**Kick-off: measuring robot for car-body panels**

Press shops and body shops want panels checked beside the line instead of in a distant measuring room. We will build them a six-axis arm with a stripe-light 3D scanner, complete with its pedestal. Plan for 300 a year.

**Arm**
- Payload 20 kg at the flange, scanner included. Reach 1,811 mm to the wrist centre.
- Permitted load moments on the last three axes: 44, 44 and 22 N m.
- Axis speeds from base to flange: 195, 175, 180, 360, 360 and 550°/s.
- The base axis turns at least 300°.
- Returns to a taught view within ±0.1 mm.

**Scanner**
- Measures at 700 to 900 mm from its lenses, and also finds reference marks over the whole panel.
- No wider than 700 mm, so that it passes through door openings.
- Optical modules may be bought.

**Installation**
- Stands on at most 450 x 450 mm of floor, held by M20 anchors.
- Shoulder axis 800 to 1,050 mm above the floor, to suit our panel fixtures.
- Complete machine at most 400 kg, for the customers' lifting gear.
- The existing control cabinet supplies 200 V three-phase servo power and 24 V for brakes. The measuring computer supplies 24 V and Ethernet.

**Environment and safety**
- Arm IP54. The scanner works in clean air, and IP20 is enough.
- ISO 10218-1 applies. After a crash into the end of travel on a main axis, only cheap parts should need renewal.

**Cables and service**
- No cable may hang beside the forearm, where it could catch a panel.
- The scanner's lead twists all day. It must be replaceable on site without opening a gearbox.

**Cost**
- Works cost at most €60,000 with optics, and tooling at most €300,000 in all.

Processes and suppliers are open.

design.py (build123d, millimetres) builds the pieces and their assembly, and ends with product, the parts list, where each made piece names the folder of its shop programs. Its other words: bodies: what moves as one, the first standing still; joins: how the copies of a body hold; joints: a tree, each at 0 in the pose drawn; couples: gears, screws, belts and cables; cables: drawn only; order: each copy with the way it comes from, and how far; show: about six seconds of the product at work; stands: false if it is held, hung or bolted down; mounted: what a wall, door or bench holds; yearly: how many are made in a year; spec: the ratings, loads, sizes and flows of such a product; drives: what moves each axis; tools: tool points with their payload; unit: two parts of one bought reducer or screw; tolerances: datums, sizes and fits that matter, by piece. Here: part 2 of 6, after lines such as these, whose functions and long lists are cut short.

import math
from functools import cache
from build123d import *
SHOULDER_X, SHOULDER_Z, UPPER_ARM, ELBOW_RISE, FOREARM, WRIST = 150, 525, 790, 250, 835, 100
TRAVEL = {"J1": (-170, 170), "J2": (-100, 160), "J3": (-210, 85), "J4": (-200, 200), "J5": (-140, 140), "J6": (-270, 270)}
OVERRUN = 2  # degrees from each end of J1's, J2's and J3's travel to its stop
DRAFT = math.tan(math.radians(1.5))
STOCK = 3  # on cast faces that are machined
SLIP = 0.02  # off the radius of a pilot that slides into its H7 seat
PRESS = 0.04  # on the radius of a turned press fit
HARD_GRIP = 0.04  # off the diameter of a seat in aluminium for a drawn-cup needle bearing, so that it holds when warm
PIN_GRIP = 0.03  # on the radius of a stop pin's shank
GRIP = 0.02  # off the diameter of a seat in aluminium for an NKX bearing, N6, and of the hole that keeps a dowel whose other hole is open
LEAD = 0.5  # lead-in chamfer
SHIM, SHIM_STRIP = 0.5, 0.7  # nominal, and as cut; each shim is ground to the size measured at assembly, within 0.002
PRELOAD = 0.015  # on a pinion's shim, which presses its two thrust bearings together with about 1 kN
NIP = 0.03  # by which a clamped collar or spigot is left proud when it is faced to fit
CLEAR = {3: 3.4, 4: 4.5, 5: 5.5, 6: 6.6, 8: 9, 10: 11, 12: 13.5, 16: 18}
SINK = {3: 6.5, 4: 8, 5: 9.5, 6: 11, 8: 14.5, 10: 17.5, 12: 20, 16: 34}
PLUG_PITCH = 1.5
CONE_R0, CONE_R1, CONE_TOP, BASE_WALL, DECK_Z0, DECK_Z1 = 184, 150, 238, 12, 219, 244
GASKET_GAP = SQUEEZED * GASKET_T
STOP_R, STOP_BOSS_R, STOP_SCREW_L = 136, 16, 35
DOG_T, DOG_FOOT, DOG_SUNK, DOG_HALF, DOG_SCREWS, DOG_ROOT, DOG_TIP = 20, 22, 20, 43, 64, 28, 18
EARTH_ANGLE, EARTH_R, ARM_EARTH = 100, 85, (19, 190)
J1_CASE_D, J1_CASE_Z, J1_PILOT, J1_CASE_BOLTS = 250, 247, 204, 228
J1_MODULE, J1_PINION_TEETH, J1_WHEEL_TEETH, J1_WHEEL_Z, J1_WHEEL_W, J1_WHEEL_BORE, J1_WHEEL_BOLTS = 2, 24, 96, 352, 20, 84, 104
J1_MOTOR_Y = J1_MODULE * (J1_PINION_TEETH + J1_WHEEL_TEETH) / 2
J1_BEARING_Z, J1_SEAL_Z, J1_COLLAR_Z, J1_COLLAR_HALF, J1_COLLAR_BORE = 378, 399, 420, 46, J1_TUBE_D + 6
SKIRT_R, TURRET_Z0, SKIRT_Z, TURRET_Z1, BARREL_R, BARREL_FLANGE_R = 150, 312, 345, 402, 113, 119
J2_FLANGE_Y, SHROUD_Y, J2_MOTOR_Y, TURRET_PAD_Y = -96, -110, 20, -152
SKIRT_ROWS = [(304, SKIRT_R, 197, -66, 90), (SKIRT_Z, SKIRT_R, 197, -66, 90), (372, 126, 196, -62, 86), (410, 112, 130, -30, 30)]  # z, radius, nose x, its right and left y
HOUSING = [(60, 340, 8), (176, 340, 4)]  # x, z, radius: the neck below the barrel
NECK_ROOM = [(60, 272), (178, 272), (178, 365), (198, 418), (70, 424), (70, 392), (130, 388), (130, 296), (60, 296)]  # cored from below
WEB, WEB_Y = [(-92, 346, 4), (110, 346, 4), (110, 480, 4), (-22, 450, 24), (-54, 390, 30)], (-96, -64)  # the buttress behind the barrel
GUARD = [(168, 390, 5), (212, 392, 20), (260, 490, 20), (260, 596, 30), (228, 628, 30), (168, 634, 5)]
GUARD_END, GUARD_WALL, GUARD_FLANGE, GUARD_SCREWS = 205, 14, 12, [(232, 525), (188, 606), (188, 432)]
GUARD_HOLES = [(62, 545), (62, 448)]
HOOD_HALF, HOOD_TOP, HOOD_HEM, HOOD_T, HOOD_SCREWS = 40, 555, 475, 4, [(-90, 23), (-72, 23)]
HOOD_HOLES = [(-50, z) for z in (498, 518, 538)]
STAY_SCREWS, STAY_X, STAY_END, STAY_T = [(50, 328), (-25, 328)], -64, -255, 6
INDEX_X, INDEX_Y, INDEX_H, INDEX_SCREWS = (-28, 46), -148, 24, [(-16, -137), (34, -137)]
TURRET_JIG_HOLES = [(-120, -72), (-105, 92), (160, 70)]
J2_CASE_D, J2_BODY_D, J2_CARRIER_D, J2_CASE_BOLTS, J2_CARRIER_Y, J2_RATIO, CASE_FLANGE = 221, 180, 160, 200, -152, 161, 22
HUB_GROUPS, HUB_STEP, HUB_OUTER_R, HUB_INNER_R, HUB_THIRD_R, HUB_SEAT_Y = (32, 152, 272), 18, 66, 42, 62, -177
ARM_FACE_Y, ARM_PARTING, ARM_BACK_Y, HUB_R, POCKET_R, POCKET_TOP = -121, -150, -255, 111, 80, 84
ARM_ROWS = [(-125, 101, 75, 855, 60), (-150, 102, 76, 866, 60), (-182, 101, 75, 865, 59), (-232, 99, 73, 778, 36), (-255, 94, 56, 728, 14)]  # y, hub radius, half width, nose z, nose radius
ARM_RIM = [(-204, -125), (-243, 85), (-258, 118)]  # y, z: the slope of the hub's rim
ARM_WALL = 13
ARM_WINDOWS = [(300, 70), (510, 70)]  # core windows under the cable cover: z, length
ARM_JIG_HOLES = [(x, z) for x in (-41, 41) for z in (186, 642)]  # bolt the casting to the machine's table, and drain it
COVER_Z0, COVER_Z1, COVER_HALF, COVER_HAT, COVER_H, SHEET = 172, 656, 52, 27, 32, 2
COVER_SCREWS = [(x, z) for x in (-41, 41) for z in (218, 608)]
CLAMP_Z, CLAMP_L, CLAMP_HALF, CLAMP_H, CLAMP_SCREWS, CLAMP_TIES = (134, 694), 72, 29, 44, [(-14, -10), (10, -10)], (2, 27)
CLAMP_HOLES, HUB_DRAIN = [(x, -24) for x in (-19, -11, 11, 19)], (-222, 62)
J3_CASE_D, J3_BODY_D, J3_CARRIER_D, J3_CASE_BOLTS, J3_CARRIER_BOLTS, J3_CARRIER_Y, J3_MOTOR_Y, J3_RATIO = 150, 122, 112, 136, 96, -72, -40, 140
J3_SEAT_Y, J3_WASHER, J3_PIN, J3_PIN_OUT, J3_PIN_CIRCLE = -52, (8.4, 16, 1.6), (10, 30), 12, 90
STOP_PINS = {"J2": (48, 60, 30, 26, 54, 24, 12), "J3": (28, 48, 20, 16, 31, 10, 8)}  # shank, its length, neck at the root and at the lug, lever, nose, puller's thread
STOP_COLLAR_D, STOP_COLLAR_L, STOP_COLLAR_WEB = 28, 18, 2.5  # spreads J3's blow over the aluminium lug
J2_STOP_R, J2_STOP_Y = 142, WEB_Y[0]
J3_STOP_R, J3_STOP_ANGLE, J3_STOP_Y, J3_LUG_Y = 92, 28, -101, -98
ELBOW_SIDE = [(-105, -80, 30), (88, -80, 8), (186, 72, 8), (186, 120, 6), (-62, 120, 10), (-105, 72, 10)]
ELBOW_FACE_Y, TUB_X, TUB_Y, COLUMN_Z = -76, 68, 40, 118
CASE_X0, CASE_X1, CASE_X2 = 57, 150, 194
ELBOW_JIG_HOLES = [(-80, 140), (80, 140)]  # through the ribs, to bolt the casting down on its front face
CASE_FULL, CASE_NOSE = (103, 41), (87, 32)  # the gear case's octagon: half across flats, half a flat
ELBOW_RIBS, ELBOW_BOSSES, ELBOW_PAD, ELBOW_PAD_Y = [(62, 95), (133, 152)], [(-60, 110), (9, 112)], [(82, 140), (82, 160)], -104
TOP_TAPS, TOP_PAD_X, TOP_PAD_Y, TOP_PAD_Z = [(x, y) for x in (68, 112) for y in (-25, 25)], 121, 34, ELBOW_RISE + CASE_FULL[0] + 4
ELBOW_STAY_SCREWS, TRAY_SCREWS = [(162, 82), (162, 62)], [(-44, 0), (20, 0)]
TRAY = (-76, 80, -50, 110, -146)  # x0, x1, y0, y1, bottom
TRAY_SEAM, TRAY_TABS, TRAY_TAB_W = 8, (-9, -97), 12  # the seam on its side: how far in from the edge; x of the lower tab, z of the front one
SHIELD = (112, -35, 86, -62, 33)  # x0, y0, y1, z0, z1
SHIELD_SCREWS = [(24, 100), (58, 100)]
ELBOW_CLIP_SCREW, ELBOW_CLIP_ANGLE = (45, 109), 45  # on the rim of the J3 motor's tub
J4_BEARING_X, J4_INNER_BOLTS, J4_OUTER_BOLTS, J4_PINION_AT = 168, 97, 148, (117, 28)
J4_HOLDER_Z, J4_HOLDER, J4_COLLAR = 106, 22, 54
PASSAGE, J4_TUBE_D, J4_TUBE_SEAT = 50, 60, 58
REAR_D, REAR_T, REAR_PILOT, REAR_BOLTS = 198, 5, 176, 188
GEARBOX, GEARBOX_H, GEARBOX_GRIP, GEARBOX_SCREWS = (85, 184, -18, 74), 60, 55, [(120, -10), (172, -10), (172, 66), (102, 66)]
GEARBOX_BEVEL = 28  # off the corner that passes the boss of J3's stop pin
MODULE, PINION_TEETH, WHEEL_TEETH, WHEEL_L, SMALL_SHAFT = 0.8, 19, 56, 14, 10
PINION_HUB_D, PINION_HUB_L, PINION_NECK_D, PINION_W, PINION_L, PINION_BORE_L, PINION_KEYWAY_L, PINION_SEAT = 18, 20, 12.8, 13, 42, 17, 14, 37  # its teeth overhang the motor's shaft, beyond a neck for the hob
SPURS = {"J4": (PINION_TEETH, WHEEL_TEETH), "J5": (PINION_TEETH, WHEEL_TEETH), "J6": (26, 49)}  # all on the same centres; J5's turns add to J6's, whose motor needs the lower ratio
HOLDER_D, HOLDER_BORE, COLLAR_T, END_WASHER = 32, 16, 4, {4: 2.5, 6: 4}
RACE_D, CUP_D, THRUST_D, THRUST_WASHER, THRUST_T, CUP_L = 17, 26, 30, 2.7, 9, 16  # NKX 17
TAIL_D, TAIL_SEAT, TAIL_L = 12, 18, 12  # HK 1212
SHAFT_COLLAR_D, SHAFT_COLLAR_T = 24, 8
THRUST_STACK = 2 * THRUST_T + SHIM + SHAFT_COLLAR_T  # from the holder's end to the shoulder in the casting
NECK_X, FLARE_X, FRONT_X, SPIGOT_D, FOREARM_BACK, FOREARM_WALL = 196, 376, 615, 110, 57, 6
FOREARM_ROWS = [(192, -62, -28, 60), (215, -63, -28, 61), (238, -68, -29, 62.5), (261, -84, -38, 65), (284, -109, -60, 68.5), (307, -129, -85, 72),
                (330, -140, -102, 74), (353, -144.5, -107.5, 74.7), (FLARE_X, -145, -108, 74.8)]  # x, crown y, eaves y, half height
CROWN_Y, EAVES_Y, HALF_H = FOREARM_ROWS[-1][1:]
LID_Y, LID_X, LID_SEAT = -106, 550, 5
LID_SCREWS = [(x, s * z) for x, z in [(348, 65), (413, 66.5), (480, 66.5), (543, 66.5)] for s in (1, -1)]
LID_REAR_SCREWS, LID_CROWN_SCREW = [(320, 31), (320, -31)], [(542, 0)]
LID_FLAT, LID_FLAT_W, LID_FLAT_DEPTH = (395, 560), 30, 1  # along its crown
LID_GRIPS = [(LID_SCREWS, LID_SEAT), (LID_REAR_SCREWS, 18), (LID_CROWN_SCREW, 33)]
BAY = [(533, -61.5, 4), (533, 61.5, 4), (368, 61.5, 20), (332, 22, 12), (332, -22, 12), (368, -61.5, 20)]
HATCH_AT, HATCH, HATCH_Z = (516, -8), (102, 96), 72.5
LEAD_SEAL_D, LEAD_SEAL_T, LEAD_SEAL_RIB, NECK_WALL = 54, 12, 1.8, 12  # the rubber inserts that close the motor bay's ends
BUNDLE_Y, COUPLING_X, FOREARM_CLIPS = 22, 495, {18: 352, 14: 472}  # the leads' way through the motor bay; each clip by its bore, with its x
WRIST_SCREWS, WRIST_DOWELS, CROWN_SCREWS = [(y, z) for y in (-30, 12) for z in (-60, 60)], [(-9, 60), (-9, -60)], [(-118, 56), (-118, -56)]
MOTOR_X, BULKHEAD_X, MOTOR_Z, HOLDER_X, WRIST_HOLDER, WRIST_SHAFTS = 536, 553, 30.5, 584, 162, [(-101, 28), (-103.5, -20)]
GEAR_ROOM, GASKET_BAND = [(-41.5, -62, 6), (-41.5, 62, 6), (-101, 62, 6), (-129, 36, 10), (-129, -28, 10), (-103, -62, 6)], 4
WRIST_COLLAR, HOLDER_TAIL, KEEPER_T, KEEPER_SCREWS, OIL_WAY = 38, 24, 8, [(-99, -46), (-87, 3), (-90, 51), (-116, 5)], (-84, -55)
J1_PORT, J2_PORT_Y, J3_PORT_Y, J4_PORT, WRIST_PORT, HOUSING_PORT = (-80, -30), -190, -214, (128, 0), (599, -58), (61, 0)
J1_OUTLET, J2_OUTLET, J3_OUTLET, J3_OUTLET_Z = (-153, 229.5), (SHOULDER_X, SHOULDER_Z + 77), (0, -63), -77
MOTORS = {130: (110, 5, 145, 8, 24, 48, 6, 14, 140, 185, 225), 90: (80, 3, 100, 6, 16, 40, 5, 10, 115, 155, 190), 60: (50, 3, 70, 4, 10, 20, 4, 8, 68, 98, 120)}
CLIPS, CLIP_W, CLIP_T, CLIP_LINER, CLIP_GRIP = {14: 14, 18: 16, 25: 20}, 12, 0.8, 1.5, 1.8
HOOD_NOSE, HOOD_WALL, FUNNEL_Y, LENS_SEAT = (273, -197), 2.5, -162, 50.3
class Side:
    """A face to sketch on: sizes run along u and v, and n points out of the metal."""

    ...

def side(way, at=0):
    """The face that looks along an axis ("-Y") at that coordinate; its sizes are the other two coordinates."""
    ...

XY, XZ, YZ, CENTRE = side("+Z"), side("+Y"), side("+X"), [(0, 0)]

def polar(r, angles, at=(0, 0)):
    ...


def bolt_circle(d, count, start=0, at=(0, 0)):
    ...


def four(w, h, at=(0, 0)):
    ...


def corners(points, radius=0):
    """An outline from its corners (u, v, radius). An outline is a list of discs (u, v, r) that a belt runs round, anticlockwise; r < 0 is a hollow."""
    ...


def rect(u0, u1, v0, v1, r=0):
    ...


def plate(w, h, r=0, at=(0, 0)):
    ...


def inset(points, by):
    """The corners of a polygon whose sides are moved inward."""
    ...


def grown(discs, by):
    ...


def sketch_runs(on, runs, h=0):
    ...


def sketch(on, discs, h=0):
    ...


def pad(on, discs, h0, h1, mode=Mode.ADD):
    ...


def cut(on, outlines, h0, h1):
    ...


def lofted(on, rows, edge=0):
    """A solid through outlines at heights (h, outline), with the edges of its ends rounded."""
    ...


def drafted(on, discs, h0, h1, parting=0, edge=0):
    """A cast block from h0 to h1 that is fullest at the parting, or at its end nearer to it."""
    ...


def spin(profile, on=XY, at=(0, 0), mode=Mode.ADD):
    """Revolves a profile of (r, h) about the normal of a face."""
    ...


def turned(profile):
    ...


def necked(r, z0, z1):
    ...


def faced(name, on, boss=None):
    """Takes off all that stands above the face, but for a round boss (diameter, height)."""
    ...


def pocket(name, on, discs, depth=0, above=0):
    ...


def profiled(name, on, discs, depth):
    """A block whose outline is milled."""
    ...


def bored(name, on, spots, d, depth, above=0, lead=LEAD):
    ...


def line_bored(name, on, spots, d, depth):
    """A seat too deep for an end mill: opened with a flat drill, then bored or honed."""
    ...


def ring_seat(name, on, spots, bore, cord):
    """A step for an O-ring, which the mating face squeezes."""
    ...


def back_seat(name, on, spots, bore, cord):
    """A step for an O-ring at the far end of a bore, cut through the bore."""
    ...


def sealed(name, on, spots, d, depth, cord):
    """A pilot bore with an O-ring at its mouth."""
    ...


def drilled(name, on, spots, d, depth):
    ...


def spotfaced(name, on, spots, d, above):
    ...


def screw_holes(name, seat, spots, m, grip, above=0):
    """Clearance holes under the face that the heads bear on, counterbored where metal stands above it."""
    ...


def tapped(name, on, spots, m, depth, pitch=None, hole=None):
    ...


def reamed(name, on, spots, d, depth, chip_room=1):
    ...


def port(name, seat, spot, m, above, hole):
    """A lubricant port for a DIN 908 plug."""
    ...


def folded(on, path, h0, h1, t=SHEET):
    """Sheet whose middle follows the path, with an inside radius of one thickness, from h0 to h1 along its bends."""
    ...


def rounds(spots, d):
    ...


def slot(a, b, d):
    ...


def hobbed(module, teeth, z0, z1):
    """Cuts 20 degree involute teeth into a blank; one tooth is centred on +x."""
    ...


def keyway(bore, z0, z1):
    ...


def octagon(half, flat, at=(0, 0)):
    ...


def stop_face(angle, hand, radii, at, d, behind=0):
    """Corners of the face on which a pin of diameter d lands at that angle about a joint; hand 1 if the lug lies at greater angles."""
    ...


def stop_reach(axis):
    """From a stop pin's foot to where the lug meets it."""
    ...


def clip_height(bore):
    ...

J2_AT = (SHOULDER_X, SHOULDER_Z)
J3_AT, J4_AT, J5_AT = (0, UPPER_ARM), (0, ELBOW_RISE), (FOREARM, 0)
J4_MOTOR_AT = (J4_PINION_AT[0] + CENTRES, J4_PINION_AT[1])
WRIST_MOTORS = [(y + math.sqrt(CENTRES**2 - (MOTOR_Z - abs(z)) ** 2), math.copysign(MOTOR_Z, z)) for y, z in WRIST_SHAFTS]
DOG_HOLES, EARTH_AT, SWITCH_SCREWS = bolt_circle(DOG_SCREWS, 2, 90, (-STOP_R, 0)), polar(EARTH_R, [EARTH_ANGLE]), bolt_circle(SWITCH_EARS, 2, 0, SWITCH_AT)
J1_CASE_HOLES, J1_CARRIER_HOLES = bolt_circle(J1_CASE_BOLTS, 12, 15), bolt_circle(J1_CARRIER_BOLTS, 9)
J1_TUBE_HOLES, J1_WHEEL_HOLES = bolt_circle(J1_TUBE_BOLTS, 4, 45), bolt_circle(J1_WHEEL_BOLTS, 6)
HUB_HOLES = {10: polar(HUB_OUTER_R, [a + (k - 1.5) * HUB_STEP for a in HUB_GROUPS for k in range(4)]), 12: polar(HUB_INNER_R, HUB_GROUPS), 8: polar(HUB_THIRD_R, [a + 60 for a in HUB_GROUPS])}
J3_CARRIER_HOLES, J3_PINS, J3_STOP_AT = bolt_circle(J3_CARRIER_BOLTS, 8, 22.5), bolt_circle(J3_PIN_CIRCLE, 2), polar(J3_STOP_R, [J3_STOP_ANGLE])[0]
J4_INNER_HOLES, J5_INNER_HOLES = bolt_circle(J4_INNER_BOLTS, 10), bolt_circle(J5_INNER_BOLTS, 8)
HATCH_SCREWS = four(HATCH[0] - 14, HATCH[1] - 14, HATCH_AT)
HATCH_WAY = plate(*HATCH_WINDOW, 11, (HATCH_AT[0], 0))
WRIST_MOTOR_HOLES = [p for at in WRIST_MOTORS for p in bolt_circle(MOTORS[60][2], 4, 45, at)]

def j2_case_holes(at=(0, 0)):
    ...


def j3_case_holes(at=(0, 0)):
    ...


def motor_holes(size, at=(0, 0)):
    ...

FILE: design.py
def make_j1_wheel():
    tip, bore, web = J1_MODULE * (J1_WHEEL_TEETH + 2) / 2, J1_WHEEL_BORE / 2, J1_WHEEL_W / 2
    with BuildPart() as wheel:
        turned([(bore, 0, 1), (tip, 0, LEAD), (tip, J1_WHEEL_W, LEAD), (tip - 16, J1_WHEEL_W), (tip - 20, web), (bore, web)])
        screw_holes("hub screws", side("+Z", web), J1_WHEEL_HOLES, 6, web)
        hobbed(J1_MODULE, J1_WHEEL_TEETH, 0, J1_WHEEL_W)
    return wheel.part


def keyed_gear(module, teeth, bore, hub, length, width):
    """A spur gear whose hub stands on z = 0 and whose teeth are at the far end."""
    tip = module * (teeth + 2) / 2
    with BuildPart() as gear:
        turned([(bore / 2, 0, LEAD), (hub / 2, 0, 0.3), (hub / 2, length - width), (tip, length - width, LEAD), (tip, length, LEAD), (bore / 2, length, LEAD)])
        keyway(bore, 0, length)
        hobbed(module, teeth, length - width, length)
    return gear.part


def make_j1_pinion():
    return keyed_gear(J1_MODULE, J1_PINION_TEETH, 24, 40, 44, J1_WHEEL_W + 2)


def make_j1_stop_dog():
    """Hangs along -y from a pocket in the turret, and meets the 12.9 screw head on the base. It holds the drive's 18 kN; in a crash it bends
    at 25 to 36 kN, takes up the arm's 1.1 kJ over 37 degrees, and is renewed. The screw bears 50 kN, in shear and prying together."""
    length = TURRET_Z0 + DOG_SUNK - DECK_Z1 - 1
    flank = [(DOG_HALF, 0, 1), (DOG_HALF, -DOG_FOOT, 1), (DOG_ROOT / 2, -DOG_FOOT, 4), (DOG_TIP / 2, -length, 2)]
    with BuildPart() as dog:
        pad(XY, corners(flank + [(-x, y, r) for x, y, r in flank[::-1]]), 0, DOG_T)
        screw_holes("screws", side("+Y"), bolt_circle(DOG_SCREWS, 2, 0, (0, DOG_T / 2)), 12, DOG_FOOT)
    return dog.part


def turret_body():
    z0, z1 = TURRET_Z0 - 2, TURRET_Z1 + 2
    neck = corners([*HOUSING, (258, 482, 0), (50, 482, 0)])[:2]
    housing = [*neck, (*J2_AT, BARREL_R), (56, 614, 26), (62, 520, 30), (0, 430, -48)]
    with BuildPart() as body:
        add(lofted(XY, [(z, [(0, 0, r), (nose - 8, right + 6, 6), (nose - 6, 0, 6), (nose - 8.5, left - 6, 6)]) for z, r, nose, right, left in SKIRT_ROWS]))
        add(drafted(XZ, rect(-74, 74, z0 - 30, z1 + 30, 14), 0, J1_MOTOR_Y + 70, edge=6))  # J1 motor pad
        add(drafted(XZ, rect(-56, 56, 326, 374, 10), J1_MOTOR_Y + 40, 210, 210, edge=4), mode=Mode.SUBTRACT)
        add(drafted(XZ, rect(-48, 66, z0 - 30, SKIRT_Z, 6), TURRET_PAD_Y - 2, -100))
        add(drafted(XZ, rect(-SKIRT_R - 3, -110, z0 - 30, TURRET_Z0 + DOG_SUNK + 34, 6), -DOG_HALF - 10, DOG_HALF + 10, edge=3))  # boss for the stop dog
        pad(YZ, corners([(-200, z0), (0, z0 - 4), (200, z0), (200, z1), (0, z1 + 4), (-200, z1)]), -250, 250, Mode.INTERSECT)
        add(drafted(XZ, housing, -66, J2_MOTOR_Y + STOCK, edge=3))
        add(drafted(XZ, rect(-J1_COLLAR_HALF, 70, 390, J1_COLLAR_Z, 5), -J1_COLLAR_HALF, J1_COLLAR_HALF, edge=3))  # collar for the leads' seal
        add(drafted(XZ, corners(WEB), *WEB_Y, edge=3))
        spin([(0, SHROUD_Y), (BARREL_FLANGE_R - 1, SHROUD_Y, 1.5), (BARREL_FLANGE_R + 1.5, 0), (BARREL_FLANGE_R + 1, 10), (BARREL_R - 4, 18), (0, 18)], XZ, J2_AT)
        add(drafted(XZ, rect(SHOULDER_X - 20, SHOULDER_X + 20, 620, 658, 8), -62, 4, edge=3))  # lifting boss
        back, forward = (90 - limit + hand * OVERRUN for limit, hand in zip(TRAVEL["J2"], (1, -1)))  # J2 stops on a lug behind the hub and on the buttress's front end
        radii, pin = (BARREL_R - 6, J2_STOP_R + 10), STOP_PINS["J2"][3]
        add(drafted(XZ, corners(stop_face(back, 1, radii, J2_AT, pin, J2_STOP_Y * DRAFT) + stop_face(back, 1, radii[::-1], J2_AT, pin, 30), 4), WEB_Y[0] + 1, 0, edge=2))
        add(lofted(XZ, [(y, corners([(70, 470), (70, 335), *stop_face(forward, -1, (r, radii[0]), J2_AT, pin, (WEB_Y[0] - y) * DRAFT)], 4)) for y, r in ((WEB_Y[0], radii[1]), (WEB_Y[1] + 4, 188))]))
    return body.part


def turret_core():
    with BuildPart() as core:
        spin([(0, 268), (J1_PILOT / 2 - 4, 272), (J1_PILOT / 2 - 4, J1_BEARING_Z - 5, 4), (34, J1_BEARING_Z - 4), (34, J1_COLLAR_Z + 18), (0, J1_COLLAR_Z + 20)])
        spin([(0, 346), (25, 346, 3), (25, TURRET_Z1 - 12, 3), (0, TURRET_Z1 - 12)], XY, (0, J1_MOTOR_Y))
        add(drafted(XZ, corners(NECK_ROOM, 8), -46, 4, edge=4))
        add(drafted(XZ, rect(131, 177, 274, 358, 8), -10, 72, edge=4))
        spin([(0, SHROUD_Y - 30), (J2_CASE_D / 2 - 3, SHROUD_Y - 30), (J2_CASE_D / 2 - 2, J2_FLANGE_Y - STOCK), (J2_BODY_D / 2 - 4, J2_FLANGE_Y - STOCK), (J2_BODY_D / 2 - 6, -8, 10), (0, -8)], XZ, J2_AT)
    return core.part


def make_turret():
    under, deck, arm_side, motor_side = side("-Z", TURRET_Z0), side("+Z", TURRET_Z1), side("-Y", J2_FLANGE_Y), side("+Y", J2_MOTOR_Y)
    j1_motor, pilot = [(0, J1_MOTOR_Y)], MOTORS[130][0]
    with BuildPart() as turret:
        add(turret_body())
        add(turret_core(), mode=Mode.SUBTRACT)
        faced("J1 reducer face", under)
        sealed("J1 reducer pilot and gear room", under, CENTRE, J1_PILOT, J1_BEARING_Z - 1 - TURRET_Z0, 2)
        bored("centre gear bearing", side("-Z", J1_BEARING_Z - 1), CENTRE, 100, 11)
        bored("cable tube seal", side("-Z", J1_BEARING_Z + 10), CENTRE, 90, J1_SEAL_Z - J1_BEARING_Z - 10)
        bored("cable tube way", side("-Z", J1_SEAL_Z), CENTRE, J1_COLLAR_BORE, J1_COLLAR_Z - J1_SEAL_Z + 1, lead=0)
        tapped("J1 case screws", under, J1_CASE_HOLES, 10, 20)
        pocket("stop dog's seat", under, rect(-SKIRT_R - 12, DOG_T / 2 + 4.5 - STOP_R, -DOG_HALF - 0.2, DOG_HALF + 0.2, 4.5), DOG_SUNK)
        tapped("stop dog", under.lifted(-DOG_SUNK), DOG_HOLES, 12, 21)
        tapped("index plate", under, INDEX_SCREWS, 5, 10)
        drilled("fixture holes", under.lifted(6), TURRET_JIG_HOLES, 8, 90)
        bored("J2 reducer face", side("-Y", SHROUD_Y), [J2_AT], J2_CASE_D + 2, J2_FLANGE_Y - SHROUD_Y, lead=0)
        sealed("J2 reducer pilot", arm_side, [J2_AT], J2_BODY_D, 26, 2)
        tapped("J2 case screws", arm_side, j2_case_holes(J2_AT), 10, 22)
        faced("harness stay pad", side("-Y", TURRET_PAD_Y))
        tapped("harness stay", side("-Y", TURRET_PAD_Y), STAY_SCREWS, 6, 12)
        pocket("J2 motor face", motor_side, corners([(15, 455), (163, 388), (280, 388), (280, 660), (15, 660)], 11), above=80)
        bored("J2 motor pilot", motor_side, [J2_AT], pilot, 6)
        bored("J2 input seal", motor_side.lifted(-6), [J2_AT], 62, 12)
        bored("J2 input way", motor_side.lifted(-18), [J2_AT], 46, 12, lead=0)
        tapped("J2 motor and guard screws", motor_side, motor_holes(130, J2_AT) + GUARD_SCREWS, 8, 19)
        tapped("J2 grease outlet", motor_side, [J2_OUTLET], 12, 13, PLUG_PITCH, 36)
        pocket("deck", deck, rect(-135, -J1_COLLAR_HALF - 1, -58, 72, 11), above=8)
        pocket("J1 motor face", deck, rect(-88, 88, J1_COLLAR_HALF + 2, 205, 11), above=8)
        sealed("J1 motor pilot", deck, j1_motor, pilot, 6, 2)
        bored("J1 pinion room", deck.lifted(-6), j1_motor, 58, 55, lead=0)
        tapped("J1 motor screws", deck, motor_holes(130, *j1_motor), 8, 19)
        tapped("cable hood", deck, HOOD_SCREWS, 6, 12)
        tapped("J1 grease port", deck, [J1_PORT], 12, 13, PLUG_PITCH, 27)
        tapped("lifting eye", side("+Z", 658), [(SHOULDER_X, -28)], 12, 22)
    return turret.part


def guard_body():
    y0, y1 = J2_MOTOR_Y - STOCK, GUARD_END
    inner = [(u if u > 190 else 120, v) for u, v in inset([p[:2] for p in GUARD], GUARD_WALL)]
    with BuildPart() as body:
        add(lofted(XZ, [(y0, corners(GUARD)), (y1 + 5, grown(corners(GUARD), -3.7))]))
        add(lofted(XZ, [(J2_MOTOR_Y + GUARD_FLANGE + 2, corners(inner, 10)), (y1 + 10, grown(corners(inner, 10), 3.7))], 3), mode=Mode.SUBTRACT)
        add(lofted(XZ, [(y, plate(*[134 + (y - y0) / 10] * 2, 5, J2_AT)) for y in (y0 - 1, y0 + 30)]), mode=Mode.SUBTRACT)  # round the motor's flange
        pad(YZ, corners([(0, 372, 0), (y1 - 14, 386, 30), (y1, 490, 100), (y1, 634, 26), (0, 648, 0)]), 100, 300, Mode.INTERSECT)
    return body.part


def make_motor_guard():
    (x0, z0, _), (x1, z1, _), (upper, (y, z)) = *GUARD[1:3], GUARD_HOLES
    slope = Vector(x1 - x0, 0, z1 - z0).normalized()
    chin = Side((x0, 0, z0), (0, 1, 0), slope, Vector(0, 1, 0).cross(slope))
    with BuildPart() as guard:
        add(guard_body())
        faced("flange", side("-Y", J2_MOTOR_Y))
        screw_holes("flange screws", side("+Y", J2_MOTOR_Y + GUARD_FLANGE), GUARD_SCREWS, 8, GUARD_FLANGE, 5)
        for wall, at in ((side("+X", x1), upper), (chin, (y, (z - z0) / slope.Z))):
            drilled("accessory holes", wall, [at], 6.8, GUARD_WALL + 2)  # left untapped
    return guard.part


def make_cable_hood():
    foot = TURRET_Z1 + HOOD_T / 2
    with BuildPart() as hood:
        folded(YZ, [(-HOOD_HALF, HOOD_HEM), (-HOOD_HALF, HOOD_TOP), (HOOD_HALF, HOOD_TOP), (HOOD_HALF, foot), (12, foot)], -100, -18, HOOD_T)
        pad(XZ, corners([(-100, 395), (-J1_COLLAR_HALF - 4, 395), (-J1_COLLAR_HALF - 4, 422), (-18, HOOD_HEM - 4), (-18, 565), (-64, 565), (-64, HOOD_TOP - 10), (-100, 446)]), -70, 70, Mode.INTERSECT)
        cut(XY, rounds(HOOD_SCREWS, CLEAR[6]), TURRET_Z1, TURRET_Z1 + HOOD_T)
        cut(XZ, [slot((x, 495), (x, 520), 5) for x in (-58, -32)], 0, 50)  # cable ties
        cut(XZ, rounds(HOOD_HOLES, CLEAR[4]), -50, 0)
    return hood.part


def make_turret_stay():
    y, z = TURRET_PAD_Y - STAY_T / 2, STAY_SCREWS[0][1]
    with BuildPart() as stay:
        folded(XY, [(62, y), (STAY_X, y), (STAY_X, STAY_END)], z - 14, z + 14, STAY_T)
        cut(XZ, rounds(STAY_SCREWS, CLEAR[6]), y - STAY_T, y + STAY_T)
        cut(YZ, [slot((STAY_END + k, z - 4), (STAY_END + k, z + 4), 6) for k in (12, 40)], STAY_X - STAY_T, STAY_X + STAY_T)  # cable ties
    return stay.part


def make_index_plate():
    """Carries J1's zero mark under the turret's edge."""
    (x0, x1), top, bottom = INDEX_X, TURRET_Z0 - SHEET / 2, TURRET_Z0 - INDEX_H
    with BuildPart() as index:
        folded(YZ, [(-J1_CASE_D / 2 - 3, top), (INDEX_Y, top), (INDEX_Y, bottom)], x0, x1)
        cut(XY, rounds(INDEX_SCREWS, CLEAR[5]), top - SHEET, top + SHEET)
        cut(XZ, [*rounds([(x1 - k, bottom + 10) for k in (9, 22)], 6), slot((0, bottom + 5), (0, bottom + 12), 2)], INDEX_Y - SHEET, INDEX_Y + SHEET)
    return index.part


# ======== Upper arm ========


def arm_outline(hub, half, nose, r):
    waist = 160
    return [(0, 0, hub), (half + waist, 245, -waist), (half - r, nose - r, r), (r - half, nose - r, r), (-half - waist, 245, -waist)]


def upper_arm_body():
    well = [(0, 0, POCKET_R), (POCKET_R - 22, POCKET_TOP - 18, 18), (22 - POCKET_R, POCKET_TOP - 18, 18)]
    top = ARM_FACE_Y + STOCK
    with BuildPart() as body:
        add(lofted(XZ, [(y, arm_outline(*row)) for y, *row in ARM_ROWS]))
        cut(YZ, [corners([*ARM_RIM, (-300, ARM_RIM[-1][1]), (-300, ARM_RIM[0][1])])], -HUB_R, HUB_R)
        spin([(0, top), (HUB_R - 1, top), (HUB_R, ARM_PARTING), (HUB_R - 0.5, -160), (HUB_R - 4, -165), (96, -170), (0, -170)], XZ)
        add(drafted(XZ, [(*J3_AT, J3_CASE_D / 2 + 2)], -165, top, ARM_PARTING, edge=2))
        add(lofted(XZ, [(-270, grown(well, 4)), (HUB_SEAT_Y - 2, well)], 3), mode=Mode.SUBTRACT)
        spin([(0, -143), (J2_BODY_D / 2 - 3, -143, 3), (J2_BODY_D / 2 - 1, top), (0, top)], XZ, mode=Mode.SUBTRACT)
        spin([(0, -170), (16, -170), (13, -192), (0, -192)], XZ)  # grease boss
        add([drafted(XZ, slot((0, 0), end, 9), -186, -170, edge=2) for end in polar(HUB_THIRD_R - 13, [a + 60 for a in HUB_GROUPS])])  # its three ribs
        add(drafted(XZ, rect(-16, 16, UPPER_ARM + 30, ARM_ROWS[1][3] + 5, 4), -198, -138, ARM_PARTING, edge=2))  # lug on the nose
        back, forward = (stop_face(J3_STOP_ANGLE - limit + hand * OVERRUN, hand, (J3_STOP_R - 14, J3_STOP_R + 24), J3_AT, STOP_COLLAR_D) for limit, hand in zip(TRAVEL["J3"], (1, -1)))
        add(drafted(XZ, corners(back + forward[::-1], 4), -130, J3_LUG_Y, -130, edge=2))  # J3's stop lug
    return body.part


def upper_arm_core():
    y0, y1, half = ARM_ROWS[0][0] - ARM_WALL, ARM_BACK_Y + ARM_WALL, ARM_ROWS[2][2] - ARM_WALL
    pin, foot = STOP_PINS["J2"][0] / 2, J2_STOP_Y - stop_reach("J2")
    with BuildPart() as core:
        add(lofted(XZ, [(y1, rect(14 - half, half - 14, 125, 705, 12)), (y1 + 18, rect(1 - half, half - 1, 108, 712, 20)), (y0 - 10, rect(-half - 1, half + 1, 106, 714, 22)), (y0, rect(6 - half, half - 6, 113, 707, 15))]))
        add([drafted(XZ, plate(40, length, 12, (0, z)), ARM_BACK_Y - 25, y1 + 5) for z, length in ARM_WINDOWS])
        add(drafted(XZ, rect(-29, 29, 731, 775, 6), ARM_BACK_Y - 25, -200))
        pad(XZ, rect(-22, 22, 690, 750, 6), -228, -202)
        add(drafted(XZ, slot((0, 100), (0, J2_STOP_R), 2 * (pin + ARM_WALL)), foot - ARM_WALL, -130, edge=4), mode=Mode.SUBTRACT)  # boss for J2's stop pin
        spin([(0, foot + 4), (pin - 5, foot + 4, 3), (pin - 4, ARM_ROWS[0][0]), (pin - 5, -90), (0, -90)], XZ, (0, J2_STOP_R))
        spin([(0, -171), (38, -171, 3), (39, -141), (58, -141), (57, -90), (0, -90)], XZ, J3_AT)
    return core.part


def make_upper_arm():
    inner, back = side("+Y", ARM_FACE_Y), side("-Y", ARM_BACK_Y)
    with BuildPart() as arm:
        add(upper_arm_body())
        add(upper_arm_core(), mode=Mode.SUBTRACT)
        for wall in (side("+Y", ARM_ROWS[0][0]), back):
            drilled("fixture holes", wall, ARM_JIG_HOLES, 8, ARM_WALL + 2)
        pocket("hub face", inner, rect(-HUB_R - 12, HUB_R + 12, -HUB_R - 12, HUB_R + 12, 11), above=STOCK + 1)
        bored("J2 stop pin", side("+Y", ARM_ROWS[0][0]), [(0, J2_STOP_R)], STOP_PINS["J2"][0], stop_reach("J2") + ARM_ROWS[0][0] - J2_STOP_Y)
        bored("J3 reducer face", inner, [J3_AT], J3_CASE_D + 5, 0, above=J3_LUG_Y - ARM_FACE_Y + 1)
        bored("room for the J2 case", inner, CENTRE, J2_BODY_D + 6, 26)
        bored("J2 carrier pilot", inner.lifted(-26), CENTRE, J2_CARRIER_D, ARM_FACE_Y - J2_CARRIER_Y - 26)
        ring_seat("J2 carrier", side("+Y", J2_CARRIER_Y), CENTRE, 50, 2)
        sealed("J3 case pilot", inner, [J3_AT], J3_BODY_D, 23, 1.5)
        bored("J3 grease room", inner.lifted(-23), [J3_AT], 84, 30, lead=0)
        tapped("J3 case screws", inner, j3_case_holes(J3_AT), 6, 17)
        for m, spots in HUB_HOLES.items():
            screw_holes("J2 carrier screws", side("-Y", HUB_SEAT_Y), spots, m, J2_CARRIER_Y - HUB_SEAT_Y, 4)
        port("J2 grease port", side("-Y", J2_PORT_Y), (0, 0), 12, 3, 40)
        port("J3 grease port", side("-Y", J3_PORT_Y), J3_AT, 12, 20, 42)
        tapped("cable cover", back, COVER_SCREWS, 8, 16)
        tapped("cable clamps and earth screw", back, [(x, z + at) for at in CLAMP_Z for x, z in CLAMP_SCREWS] + [ARM_EARTH], 5, 10)
        drilled("drain in the hub's rim", side("-X", -ARM_ROWS[2][1]), [HUB_DRAIN], 8, ARM_ROWS[2][1] - POCKET_R + 6)
    return arm.part


def stop_pin(axis):
    shank, seat, root, tip, lever, nose, m = STOP_PINS[axis]
    r, lug = shank / 2 + PIN_GRIP, stop_reach(axis)
    with BuildPart() as pin:
        turned([(0, 0), (r, 0, 1), (r, seat, LEAD), (root / 2, seat, root / 10), (root / 2, lug - lever + 1), (tip / 2 - SLIP, lug), (tip / 2 - SLIP, lug + nose, LEAD), (0, lug + nose)])
        tapped("puller's thread", side("+Z", lug + nose), CENTRE, m, 1.5 * m)
    return pin.part


def make_j2_stop_pin():
    return stop_pin("J2")


def make_j3_stop_pin():
    return stop_pin("J3")

def make_stop_collar():
    _, _, _, tip, _, nose, m = STOP_PINS["J3"]
    bore, r, seat = tip / 2, STOP_COLLAR_D / 2, nose + STOP_COLLAR_WEB
    with BuildPart() as collar:
        turned([(bore, 0, LEAD), (r, 0, 1), (r, STOP_COLLAR_L, 1), (SINK[m] / 2, STOP_COLLAR_L, LEAD), (SINK[m] / 2, seat), (CLEAR[m] / 2, seat), (CLEAR[m] / 2, nose), (bore, nose)])
    return collar.part


def make_cable_cover():
    y0, y1 = ARM_BACK_Y - SHEET / 2, ARM_BACK_Y - COVER_H
    with BuildPart() as cover:
        folded(XY, [(-COVER_HALF, y0), (-COVER_HAT, y0), (-COVER_HAT, y1), (COVER_HAT, y1), (COVER_HAT, y0), (COVER_HALF, y0)], COVER_Z0, COVER_Z1)
        cut(XZ, rounds(COVER_SCREWS, CLEAR[8]) + rounds(four(82, 348, (0, 414)) + four(30, 300, (0, 410)), 5), y1 - SHEET, ARM_BACK_Y)
    return cover.part


def make_cable_clamp():
    y0, y1 = ARM_BACK_Y - SHEET / 2, ARM_BACK_Y - CLAMP_H
    with BuildPart() as clamp:
        folded(XY, [(-CLAMP_HALF + 6, y0), (CLAMP_HALF, y0), (CLAMP_HALF, y1), (-CLAMP_HALF, y1)], -CLAMP_L / 2, CLAMP_L / 2)
        pad(XZ, rect(-CLAMP_HALF, 50, -CLAMP_L / 2, CLAMP_L / 2, 5), y1 - SHEET, ARM_BACK_Y, Mode.INTERSECT)
        cut(XZ, rounds(CLAMP_SCREWS, CLEAR[5]), y1 - SHEET, ARM_BACK_Y)  # the key reaches the screws through the outer leg
        cut(XZ, [slot((-18, z), (18, z), 5) for z in CLAMP_TIES] + rounds(CLAMP_HOLES, CLEAR[3]), y1 - SHEET, y1 + SHEET)
    return clamp.part


# ======== Elbow and J4 ========


def case_section(half, flat):
    """The gear case's octagon, with a ridge of draft along the parting."""
    points = octagon(half, flat, J4_AT)
    return corners([*points[:3], (0, ELBOW_RISE + half + 1, 0), *points[3:7], (0, ELBOW_RISE - half - 1, 0), points[7]], 5)


def elbow_body():
    x0, x2 = CASE_X0 - 2, CASE_X2 + 2
    with BuildPart() as body:
        add(lofted(YZ, [(x0 - 4, case_section(*CASE_FULL)), (CASE_X1, case_section(*CASE_FULL)), (x2 + 4, case_section(CASE_NOSE[0] - 2, CASE_NOSE[1] - 1))]))
        pad(XY, corners([(x0, -120), (x2, -120), (x2 + 3, 0), (x2, 120), (x0, 120), (x0 - 3, 0)]), 100, 400, Mode.INTERSECT)
        with BuildPart():  # side plate, bevelled along its top
            add(drafted(XZ, corners(ELBOW_SIDE), ELBOW_FACE_Y + 1.5, J3_MOTOR_Y + 2, edge=2))
            add(drafted(XZ, corners([(-106.5, -83, 31), (TUB_X, -83, 12), (TUB_X, 121.5, 12), (-62.5, 121.5, 11), (-106.5, 72.5, 11)]), -50, TUB_Y, edge=3))
            add(lofted(XZ, [(-82, rect(-150, 44, 74, 160, 4)), (-50, rect(-150, 40, 122, 160, 4))]), mode=Mode.SUBTRACT)
        add(drafted(XZ, rect(61, 187, COLUMN_Z - 5, 134, 6), -60, 82, edge=3))
        add(drafted(XZ, rect(66, 182, COLUMN_Z, 200, 6), -56, 56, edge=3))
        for rib0, rib1 in ELBOW_RIBS:
            rows = [(y, rect(rib0 + k, rib1 - k, z, 216 - k, 4)) for y, k, z in ((-101, 2.2, 128), (-70, 1.5, 104), (0, 0, 102), (70, 1.5, COLUMN_Z + 1), (101, 2.2, 128))]
            add(lofted(XZ, rows))
        gusset = corners([(30, 100), (80, 100), (80, 158)], 4)  # blends the rear rib into the side plate
        add(lofted(XZ, [(-99, corners([(61, 129), (77, 129), (77, 147)], 2)), *[(y, grown(gusset, -abs(y) * DRAFT)) for y in (-72, 0, 40)]]))
        add([drafted(XZ, [(*at, 11)], -66, 0, edge=2) for at in ELBOW_BOSSES])
        add(drafted(XZ, [(*J3_STOP_AT, STOP_PINS["J3"][0] / 2 + 9)], -50, J3_STOP_Y + stop_reach("J3") + 6, -50, edge=3))  # boss for J3's stop pin
        for outline in ([(0, 0, J3_CARRIER_D / 2 + 8), (*J3_STOP_AT, 22)], slot(*ELBOW_STAY_SCREWS, 26)):  # pads for the reducer and the stay
            add(drafted(XZ, outline, ELBOW_FACE_Y - 2, -70))
        add(drafted(XZ, rect(72, 92, 131, 170, 4), ELBOW_PAD_Y, -95, edge=1))  # accessory pad
        add(drafted(XZ, rect(CASE_X0 + 3, TOP_PAD_X, TOP_PAD_Z - 12, TOP_PAD_Z + 2.5, 2), -TOP_PAD_Y, TOP_PAD_Y))
        add(drafted(XZ, rect(ELBOW_RIBS[0][1] + 3, ELBOW_RIBS[1][0] - 3, 125, 156, 8), -75, -36, -75, edge=3), mode=Mode.SUBTRACT)  # pocket between the ribs
    return body.part


def elbow_core():
    with BuildPart() as core:
        spin([(0, 20), (86, 23), (86, 143, 4), (78, 144), (78, J4_BEARING_X - 4), (59, J4_BEARING_X - 3), (59, 228), (0, 230)], YZ, J4_AT)
        add(drafted(XZ, corners([(-94, -66), (TUB_X - 12, -66), (TUB_X - 12, 96), (-60, 96), (-94, 60)], 16), J3_MOTOR_Y + STOCK, TUB_Y + 45, TUB_Y, edge=4))
    return core.part


def gearbox_outline(x0, x1, y0, y1, bevel, radius):
    return corners([(x0, y0 + bevel), (x0 + bevel, y0), (x1, y0), (x1, y1), (x0, y1)], radius)


def make_elbow_casing():
    arm_side, motor_side, rear, front, under = side("-Y", ELBOW_FACE_Y), side("+Y", J3_MOTOR_Y), side("-X", CASE_X0), side("+X", CASE_X2), side("-Z", COLUMN_Z)
    top, shoulder = side("+Z", TOP_PAD_Z), J4_HOLDER_Z + J4_HOLDER + THRUST_STACK
    with BuildPart() as elbow:
        add(elbow_body())
        add(elbow_core(), mode=Mode.SUBTRACT)
        drilled("fixture holes", side("+X", ELBOW_RIBS[1][1]), ELBOW_JIG_HOLES, 8, ELBOW_RIBS[1][1] - ELBOW_RIBS[0][0])
        pocket("J3 reducer side", arm_side, rect(-120, 200, -95, 98, 11), above=4)
        bored("J3 carrier pilot", arm_side, CENTRE, J3_CARRIER_D, J3_CARRIER_Y - ELBOW_FACE_Y)
        ring_seat("J3 carrier", side("-Y", J3_CARRIER_Y), CENTRE, 50, 2)
        tapped("harness stay", arm_side, ELBOW_STAY_SCREWS, 6, 12)
        bored("J3 stop pin", arm_side, [J3_STOP_AT], STOP_PINS["J3"][0], stop_reach("J3") + J3_STOP_Y - ELBOW_FACE_Y)
        drilled("J3 carrier pins", side("-Y", J3_CARRIER_Y), J3_PINS, J3_PIN[0], J3_PIN[1] - J3_PIN_OUT)
        tapped("accessory bosses", side("-Y", -66), ELBOW_BOSSES, 6, 12)
        tapped("accessory pad", side("-Y", ELBOW_PAD_Y), ELBOW_PAD, 6, 12)
        pocket("J3 motor face", motor_side, plate(104, 104, 11), above=5)
        bored("J3 motor pilot", motor_side, CENTRE, MOTORS[90][0], 4)
        bored("J3 input seal", motor_side.lifted(-4), CENTRE, 40, 11)
        bored("J3 input way", motor_side.lifted(-15), CENTRE, 32, 18, lead=0)
        spotfaced("J3 carrier washers", side("+Y", J3_SEAT_Y), J3_CARRIER_HOLES, J3_WASHER[1] + 4, TUB_Y - J3_SEAT_Y)
        screw_holes("J3 carrier screws", side("+Y", J3_SEAT_Y), J3_CARRIER_HOLES, 8, J3_SEAT_Y - J3_CARRIER_Y)
        tapped("J3 motor screws", motor_side, motor_holes(90), 6, 13)
        tapped("clip screw", side("+Y", TUB_Y), [ELBOW_CLIP_SCREW], 5, 12)
        pocket("rear face", rear, rect(-120, 120, 146, 370, 11), above=7)
        sealed("rear plate pilot", rear, [J4_AT], REAR_PILOT, 5, 1.5)
        bored("J4 bearing seat", side("-X", J4_BEARING_X - 22), [J4_AT], 165, 22, above=6)
        tapped("J4 bearing screws", side("-X", J4_BEARING_X), bolt_circle(J4_OUTER_BOLTS, 10, 0, J4_AT), 5, 10)
        tapped("rear plate screws", rear, bolt_circle(REAR_BOLTS, 8, 22.5, J4_AT), 5, 13)
        faced("front face", front)
        bored("J4 seal", front, [J4_AT], 130, 12.5)
        bored("J4 spigot way", front.lifted(-12.5), [J4_AT], 126, 15, lead=0)
        pocket("J4 gearbox face", under, gearbox_outline(GEARBOX[0] - 2, 200, GEARBOX[2] - 2, 110, GEARBOX_BEVEL + 2, 11), above=18)
        sealed("pinion holder", under, [J4_PINION_AT], HOLDER_D, shoulder - COLUMN_Z, 1.5)
        line_bored("pinion's front bearing", side("-Z", shoulder), [J4_PINION_AT], CUP_D - GRIP, CUP_L + 6)
        tapped("J4 gearbox screws", under, GEARBOX_SCREWS, 6, 18.5)
        faced("tray face", side("-Z", ELBOW_SIDE[0][1]))
        tapped("tray screws", side("-Z", ELBOW_SIDE[0][1]), TRAY_SCREWS, 5, 10.5)
        port("J3 grease outlet", side("-Z", J3_OUTLET_Z), J3_OUTLET, 12, 4, 65)
        faced("top pads", top)
        pocket("between the top pads", top, rect(40, 135, -16, 16, 11), 4, 3)
        tapped("top accessory holes", top, TOP_TAPS, 6, 9)
        port("J4 oil port", top.lifted(-8), J4_PORT, 12, 6, 21)
    return elbow.part


def make_rear_plate():
    with BuildPart() as rear:
        turned([(32, -REAR_T, LEAD), (REAR_D / 2, -REAR_T, 1), (REAR_D / 2, 0), (REAR_PILOT / 2 - SLIP, 0), (REAR_PILOT / 2 - SLIP, 3, LEAD), (48, 3), (46, 6), (40, 6, LEAD), (40, -2.5), (32, -2.5)])
        screw_holes("screws", side("-Z", -REAR_T), bolt_circle(REAR_BOLTS, 8, 22.5), 5, REAR_T)
    return rear.part


def make_j4_cable_tube():
    length, seat = J4_BEARING_X - 30 - CASE_X0 + REAR_T, J4_TUBE_SEAT / 2 + PRESS
    with BuildPart() as tube:
        turned([(PASSAGE / 2, -length, 1.5), (J4_TUBE_D / 2, -length, 1), (J4_TUBE_D / 2, 0), (seat, 0), (seat, 14, LEAD), (PASSAGE / 2, 14, 1.5)])
    return tube.part


def pinion_holder(length, collar_z, collar_d, tail_d, seat_d, seat_l):
    """A sleeve with a seat for the pinion's rear NKX 17 at its nose, and one for a seal or a needle bearing at its tail."""
    r, collar, cup, bore, z = HOLDER_D / 2 - SLIP / 2, collar_d / 2, (CUP_D - GRIP) / 2, HOLDER_BORE / 2, length - CUP_L - 0.5
    with BuildPart() as holder:
        turned([(seat_d / 2, 0, 0.3), (tail_d / 2, 0, LEAD), (tail_d / 2, collar_z - NIP), (collar, collar_z - NIP, 0.3), (collar, collar_z + COLLAR_T, 0.3), (r, collar_z + COLLAR_T), (r, length, LEAD),
                (cup, length, 0.3), (cup, z), (bore, z), (bore, seat_l), (seat_d / 2, seat_l)])
    return holder.part


def shim(bore, outside, spots=(), m=4, t=SHIM):
    with BuildPart() as ring:
        pad(XY, [(0, 0, outside / 2)], 0, t)
        cut(XY, rounds(CENTRE, bore + 0.4) + rounds(spots, CLEAR[m]), 0, t)
    return ring.part


def make_shim_ring_17x24():
    return shim(RACE_D, SHAFT_COLLAR_D, t=SHIM + PRELOAD)


def make_shim_ring_15x21():
    return shim(15, 21)


def make_shim_ring_6x12():
    return shim(6, 12)


def make_j4_shim():
    return shim(80, 114, J4_INNER_HOLES, 5)


def make_j5_shim():
    return shim(35, 56, J5_INNER_HOLES)


def make_j6_shim():
    return shim(70, 78)


def make_j4_pinion_holder():
    """Its collar pilots the gearbox, and so sets the centres of the spur pair."""
    return pinion_holder(J4_HOLDER, COLUMN_Z - COLLAR_T - J4_HOLDER_Z, J4_COLLAR - SLIP, HOLDER_D - SLIP, 20, 4.5)


def make_wrist_pinion_holder():
    return pinion_holder(WRIST_HOLDER, FRONT_X - HOLDER_X, WRIST_COLLAR, HOLDER_TAIL, TAIL_SEAT - HARD_GRIP, TAIL_L + 1)


def motor_pinion(count):
    """The hob runs out over the hub, or over a neck where the teeth are cut deeper than the hub."""
    shaft, _, m = MOTORS[60][4:7]
    hub, neck, tip, teeth = PINION_HUB_D / 2, PINION_NECK_D / 2, MODULE * (count + 2) / 2, PINION_L - PINION_W
    deep = MODULE * (count - 2.5) / 2 < hub
    end = PINION_HUB_L if deep else teeth
    with BuildPart() as pinion:
        turned([(shaft / 2, 0, LEAD), (hub, 0, 0.3), (hub, end, 0.3), (tip, end), (tip, PINION_L, LEAD), (SINK[m] / 2, PINION_L, 0.3), (SINK[m] / 2, PINION_SEAT),
                (CLEAR[m] / 2, PINION_SEAT), (CLEAR[m] / 2, PINION_BORE_L), (shaft / 2, PINION_BORE_L)])
        if deep:
            necked(neck, PINION_HUB_L, teeth)
        drilled("run-out of the keyway", side("+X", hub), [(0, PINION_KEYWAY_L)], 4, hub - 3)
        keyway(shaft, 0, PINION_KEYWAY_L)
        hobbed(MODULE, count, teeth, PINION_L)
    return pinion.part


def make_motor_pinion():
    return motor_pinion(PINION_TEETH)


def make_j6_motor_pinion():
    return motor_pinion(SPURS["J6"][0])


def make_spur_wheel():
    return keyed_gear(MODULE, WHEEL_TEETH, SMALL_SHAFT, 15.6, WHEEL_L, 10)


def make_j6_spur_wheel():
    return keyed_gear(MODULE, SPURS["J6"][1], SMALL_SHAFT, 15.6, WHEEL_L, 10)


def make_j4_gearbox():
    top, under = side("+Z", COLUMN_Z), side("-Z", COLUMN_Z - GEARBOX_H)
    with BuildPart() as box:
        profiled("outline", top, gearbox_outline(*GEARBOX, GEARBOX_BEVEL, 9), GEARBOX_H)
        pocket("gear room", top, [(*J4_PINION_AT, MODULE * WHEEL_TEETH / 2 + 2), (*J4_MOTOR_AT, 16)], GEARBOX_H - 17)
        bored("holder pilot", top, [J4_PINION_AT], J4_COLLAR, COLLAR_T)
        screw_holes("casing screws", top, GEARBOX_SCREWS, 6, GEARBOX_H)
        spotfaced("casing screws", side("-Z", COLUMN_Z - GEARBOX_GRIP), GEARBOX_SCREWS, SINK[6], GEARBOX_H - GEARBOX_GRIP)
        bored("motor pilot", under, [J4_MOTOR_AT], MOTORS[60][0], 4)
        bored("pinion way", under.lifted(-4), [J4_MOTOR_AT], 30, 14, lead=0)
        tapped("motor screws", under, motor_holes(60, J4_MOTOR_AT), 4, 10)
        tapped("shield screws", side("+X", GEARBOX[1]), SHIELD_SCREWS, 5, 10)
    return box.part


def make_j4_motor_shield():
    x0, y0, y1, z0, z1 = SHIELD
    x1 = GEARBOX[1] + SHEET / 2
    with BuildPart() as shield:
        folded(XY, [(x0, y0), (x1, y0), (x1, y1), (x0, y1)], z0, COLUMN_Z - 8)
        cut(YZ, [rect(y0 - 10, 4, z1, COLUMN_Z + 10, 5)], x0, x1 + SHEET)  # the harness enters here
        cut(YZ, rounds(SHIELD_SCREWS, CLEAR[5]), x1 - SHEET, x1 + SHEET)
    return shield.part


def make_elbow_stay():
    y = ELBOW_FACE_Y - 1.5
    with BuildPart() as stay:
        folded(XY, [(150, y), (196, y), (196, y - 32)], 52, 124, 3)
        cut(XZ, [corners([(140, 94), (168, 94), (188, 97), (188, 130), (140, 130)])], y - 2, y + 2)
        cut(XZ, rounds(ELBOW_STAY_SCREWS, CLEAR[6]), y - 2, y + 2)
        cut(YZ, [slot((y - 15, z), (y - 24, z), 4) for z in (76, 114)], 190, 200)  # cable ties
    return stay.part


def tray_block(wall=0):
    (x0, x1, y0, y1, z0), top = TRAY, ELBOW_SIDE[0][1]
    lean = (top - z0 - wall) * DRAFT
    with BuildPart() as block:
        pad(XZ, corners([(x0 + wall, top, 0), (x0 + wall + lean, z0 + wall, 20 - wall), (x1 - wall - lean, z0 + wall, 48 - wall), (x1 - wall, top, 0)]), y0, y1)
        pad(YZ, corners([(y0 + wall, top), (y0 + wall + 2 * lean, 2 * z0 - top), (y1 - wall - 2 * lean, 2 * z0 - top), (y1 - wall, top)]), x0, x1, Mode.INTERSECT)
        ends = block.faces().sort_by(Axis.Y)
        fillet([e for face in (ends[0], ends[-1]) for e in face.edges() if e.center().Z < top - 1], 5 - wall)
    return block.part


def tray_wells(wall=0):
    return screw_wells(side("-Z", ELBOW_SIDE[0][1]), TRAY_SCREWS, 11, ELBOW_SIDE[0][1] - TRAY[4], HOOD_WALL, wall)


def make_connector_tray():
    """The lid on its side is moulded with it, as a seam with two tabs."""
    (x0, x1, y0, _, z0), top, (tab_x, tab_z) = TRAY, ELBOW_SIDE[0][1], TRAY_TABS
    wall = Side((0, y0 + top * DRAFT, 0), (1, 0, 0), (0, -DRAFT, 1), (0, -1, 0))
    lid = corners([(x0 + TRAY_SEAM, top - 4, 2), (x0 + TRAY_SEAM, z0 + TRAY_SEAM, 14), (x1 - TRAY_SEAM, z0 + TRAY_SEAM, 40), (x1 - TRAY_SEAM, top - 4, 2)])
    with BuildPart() as tray:
        add(tray_block())
        extrude(sketch(wall, lid) - sketch(wall, grown(lid, -1.2)), amount=0.6, dir=-wall.n, mode=Mode.SUBTRACT)
        for k in (-TRAY_TAB_W / 2, TRAY_TAB_W / 2):
            cut(wall, [plate(1.2, 7, 0, (tab_x + k, z0 + TRAY_SEAM + 4)), plate(7, 1.2, 0, (x1 - TRAY_SEAM - 4, tab_z + k))], -0.6, 0)
        add(tray_block(HOOD_WALL), mode=Mode.SUBTRACT)
        add(tray_wells(2))
        add(tray_wells(), mode=Mode.SUBTRACT)
    return tray.part


# ======== Forearm ========


def forearm_section(x, crown, eaves, half, wall=0):
    """Flat top and bottom, a flat back with bevelled corners, and an arch on the side of the wrist arm."""
    lean, bevel = math.tan(math.radians(1.1)), 8 + (HALF_H - half)
    back, half, crown, eaves = FOREARM_BACK - wall, half - wall, crown + wall, eaves + wall / 2
    upper = [(back, half - bevel), (back - bevel, half - (back - bevel) * lean), (0, half), (eaves, half + eaves * lean)]
    points = [(y, -z) for y, z in upper[::-1]] + upper
    return sketch_runs(YZ, [*zip(points, points[1:]), (points[-1], (crown, 0), points[0])], x)


def forearm_skin(wall=0):
    with BuildPart() as skin:
        loft([forearm_section(x + wall / 2, *row, wall) for x, *row in FOREARM_ROWS])
        extrude(forearm_section(FLARE_X + wall / 2, CROWN_Y, EAVES_Y, HALF_H, wall), amount=FRONT_X + 10 - FLARE_X, dir=(1, 0, 0))
    return skin.part


def forearm_body():
    with BuildPart() as body:
        add(forearm_skin())
        pad(XY, corners([(NECK_X - 3.5, 0), (NECK_X - 1, LID_Y - STOCK), (LID_X - STOCK, LID_Y - STOCK), (LID_X - 1.5, -150), (FRONT_X + 2, -150), (FRONT_X + 5, 0), (FRONT_X + 4.5, 18),
                         (FRONT_X - 22, 70), (NECK_X - 2, 70)]), -90, 90, Mode.INTERSECT)
        spin([(0, J4_BEARING_X - 10), (SPIGOT_D / 2 + 2, J4_BEARING_X - 8), (SPIGOT_D / 2 + 1.5, NECK_X - 1), (0, NECK_X - 1)], YZ)
    return body.part


def forearm_core():
    with BuildPart() as core:
        add(forearm_skin(FOREARM_WALL))
        pad(XY, corners([(NECK_X + NECK_WALL, LID_Y + 12), (MOTOR_X - STOCK, LID_Y + 12), (MOTOR_X - STOCK, -34), (FRONT_X - 26, -34), (FRONT_X - 26, 70), (NECK_X + NECK_WALL, 70)], 4), -90, 90, Mode.INTERSECT)
        add(drafted(XZ, corners(BAY), LID_Y - 28, LID_Y + 18, LID_Y - STOCK))
        spin([(0, 125), (PASSAGE / 2, 126), (PASSAGE / 2, FRONT_X + 20), (0, FRONT_X + 21)], YZ)
        pad(YZ, corners(GEAR_ROOM), BULKHEAD_X + 2, FRONT_X + 15)
        for bore, x in FOREARM_CLIPS.items():  # posts for the cable clips
            add(drafted(XZ, slot((x, 2), (x, CLIPS[bore]), CLIP_W + 2), BUNDLE_Y + clip_height(bore), FOREARM_BACK, FOREARM_BACK), mode=Mode.SUBTRACT)
    return core.part


def make_forearm():
    front, lid, hatch = side("+X", FRONT_X), side("-Y", LID_Y), side("+Z", HATCH_Z)
    with BuildPart() as forearm:
        add(forearm_body())
        add(forearm_core(), mode=Mode.SUBTRACT)
        pocket("cover face", lid, rect(260, LID_X, -90, 90, 11), above=45)
        pocket("motor face", lid, rect(MOTOR_X - 23, MOTOR_X, -68.5, 68.5, 10.5), 66)
        tapped("cover screws", lid, LID_SCREWS + LID_REAR_SCREWS + LID_CROWN_SCREW, 4, 8.5)
        for bore, x in FOREARM_CLIPS.items():
            tapped("clip screws", side("-Y", BUNDLE_Y + clip_height(bore)), [(x, CLIPS[bore])], 5, 12)
        pocket("hatch seat", hatch, plate(HATCH[0] + 1, HATCH[1] + 1, 6.5, HATCH_AT), above=4)
        pocket("hatch", hatch, HATCH_WAY, 7)
        tapped("hatch screws", hatch, HATCH_SCREWS, 4, 7)
        port("wrist oil port", hatch.lifted(-1), WRIST_PORT, 12, 4, 17)
        faced("wrist face", front)
        pocket("gasket recess", front, grown(corners(GEAR_ROOM), GASKET_BAND), GASKET_GAP)
        bored("motor pilots", side("+X", BULKHEAD_X), WRIST_MOTORS, MOTORS[60][0], BULKHEAD_X - MOTOR_X + 1, above=4)
        back_seat("motor pilots", side("+X", MOTOR_X), WRIST_MOTORS, MOTORS[60][0], 1.5)
        spotfaced("motor screws", side("+X", BULKHEAD_X), WRIST_MOTOR_HOLES, SINK[4], 4)
        tapped("motor screws", side("+X", BULKHEAD_X), WRIST_MOTOR_HOLES, 4, BULKHEAD_X - MOTOR_X + 1.5)  # right through: the screws come from the dry bay, and set screws close the oil's side
        bored("front lead seal", front, CENTRE, LEAD_SEAL_D, LEAD_SEAL_T)
        tapped("wrist screws", front, WRIST_SCREWS, 8, 19)
        screw_holes("crown screws", front, CROWN_SCREWS, 5, FRONT_X - LID_X)
        reamed("wrist dowels", front, WRIST_DOWELS, 6, 10)
        faced("spigot end", side("-X", J4_BEARING_X - 6))
        bored("rear lead seal", side("-X", J4_BEARING_X - 6), CENTRE, LEAD_SEAL_D, NECK_X + NECK_WALL - J4_BEARING_X + 7)
        faced("bearing pilot", side("-X", J4_BEARING_X), (80 - 2 * SLIP, 6))
        faced("seal track", side("-X", NECK_X), (SPIGOT_D, NECK_X - J4_BEARING_X))
        tapped("ring gear screws", side("-X", J4_BEARING_X), J4_INNER_HOLES, 5, 12)
    return forearm.part


def forearm_cover_body():
    with BuildPart() as body:
        add(forearm_skin())
        pad(XY, corners([(250, LID_Y), (LID_X - 0.5, LID_Y), (LID_X - 1.6, -155), (250, -155)]), -90, 90, Mode.INTERSECT)
        extrude(body.faces().sort_by(Axis.Y)[-1], amount=2, dir=(0, 1, 0))
        add(drafted(XZ, slot(*[(x, 0) for x in LID_FLAT], LID_FLAT_W), CROWN_Y - 1, CROWN_Y + LID_FLAT_DEPTH, CROWN_Y - 1), mode=Mode.SUBTRACT)
    return body.part


def forearm_cover_core():
    with BuildPart() as core:
        add(forearm_skin(5))
        add(drafted(XZ, corners([(x + 5, z, r) for x, z, r in BAY]), -150, LID_Y + 20, LID_Y + 2), mode=Mode.INTERSECT)
    return core.part


def make_forearm_cover():
    with BuildPart() as cover:
        add(forearm_cover_body())
        add(forearm_cover_core(), mode=Mode.SUBTRACT)
        faced("joint face", side("+Y", LID_Y - GASKET_GAP))
        for spots, grip in LID_GRIPS:
            screw_holes("screws", side("-Y", LID_Y - grip), spots, 4, grip, 18)
        for _, z in CROWN_SCREWS:
            pocket("notch for a crown screw", side("-Y", LID_Y - LID_SEAT), plate(16, 11, 4.5, (LID_X + 1, z)), LID_SEAT + 0.5, 25)
        pocket("notch round the middle screw", side("-Y", LID_Y - LID_GRIPS[2][1]), plate(18, 14, 4.5, (LID_X - 3.5, 0)), above=8)
    return cover.part


def make_forearm_hatch():
    with BuildPart() as hatch:
        pad(XY, plate(*HATCH, 6, HATCH_AT), 0, SHEET)
        with Locations(*HATCH_SCREWS):
            Hole(CLEAR[4] / 2)
    return hatch.part
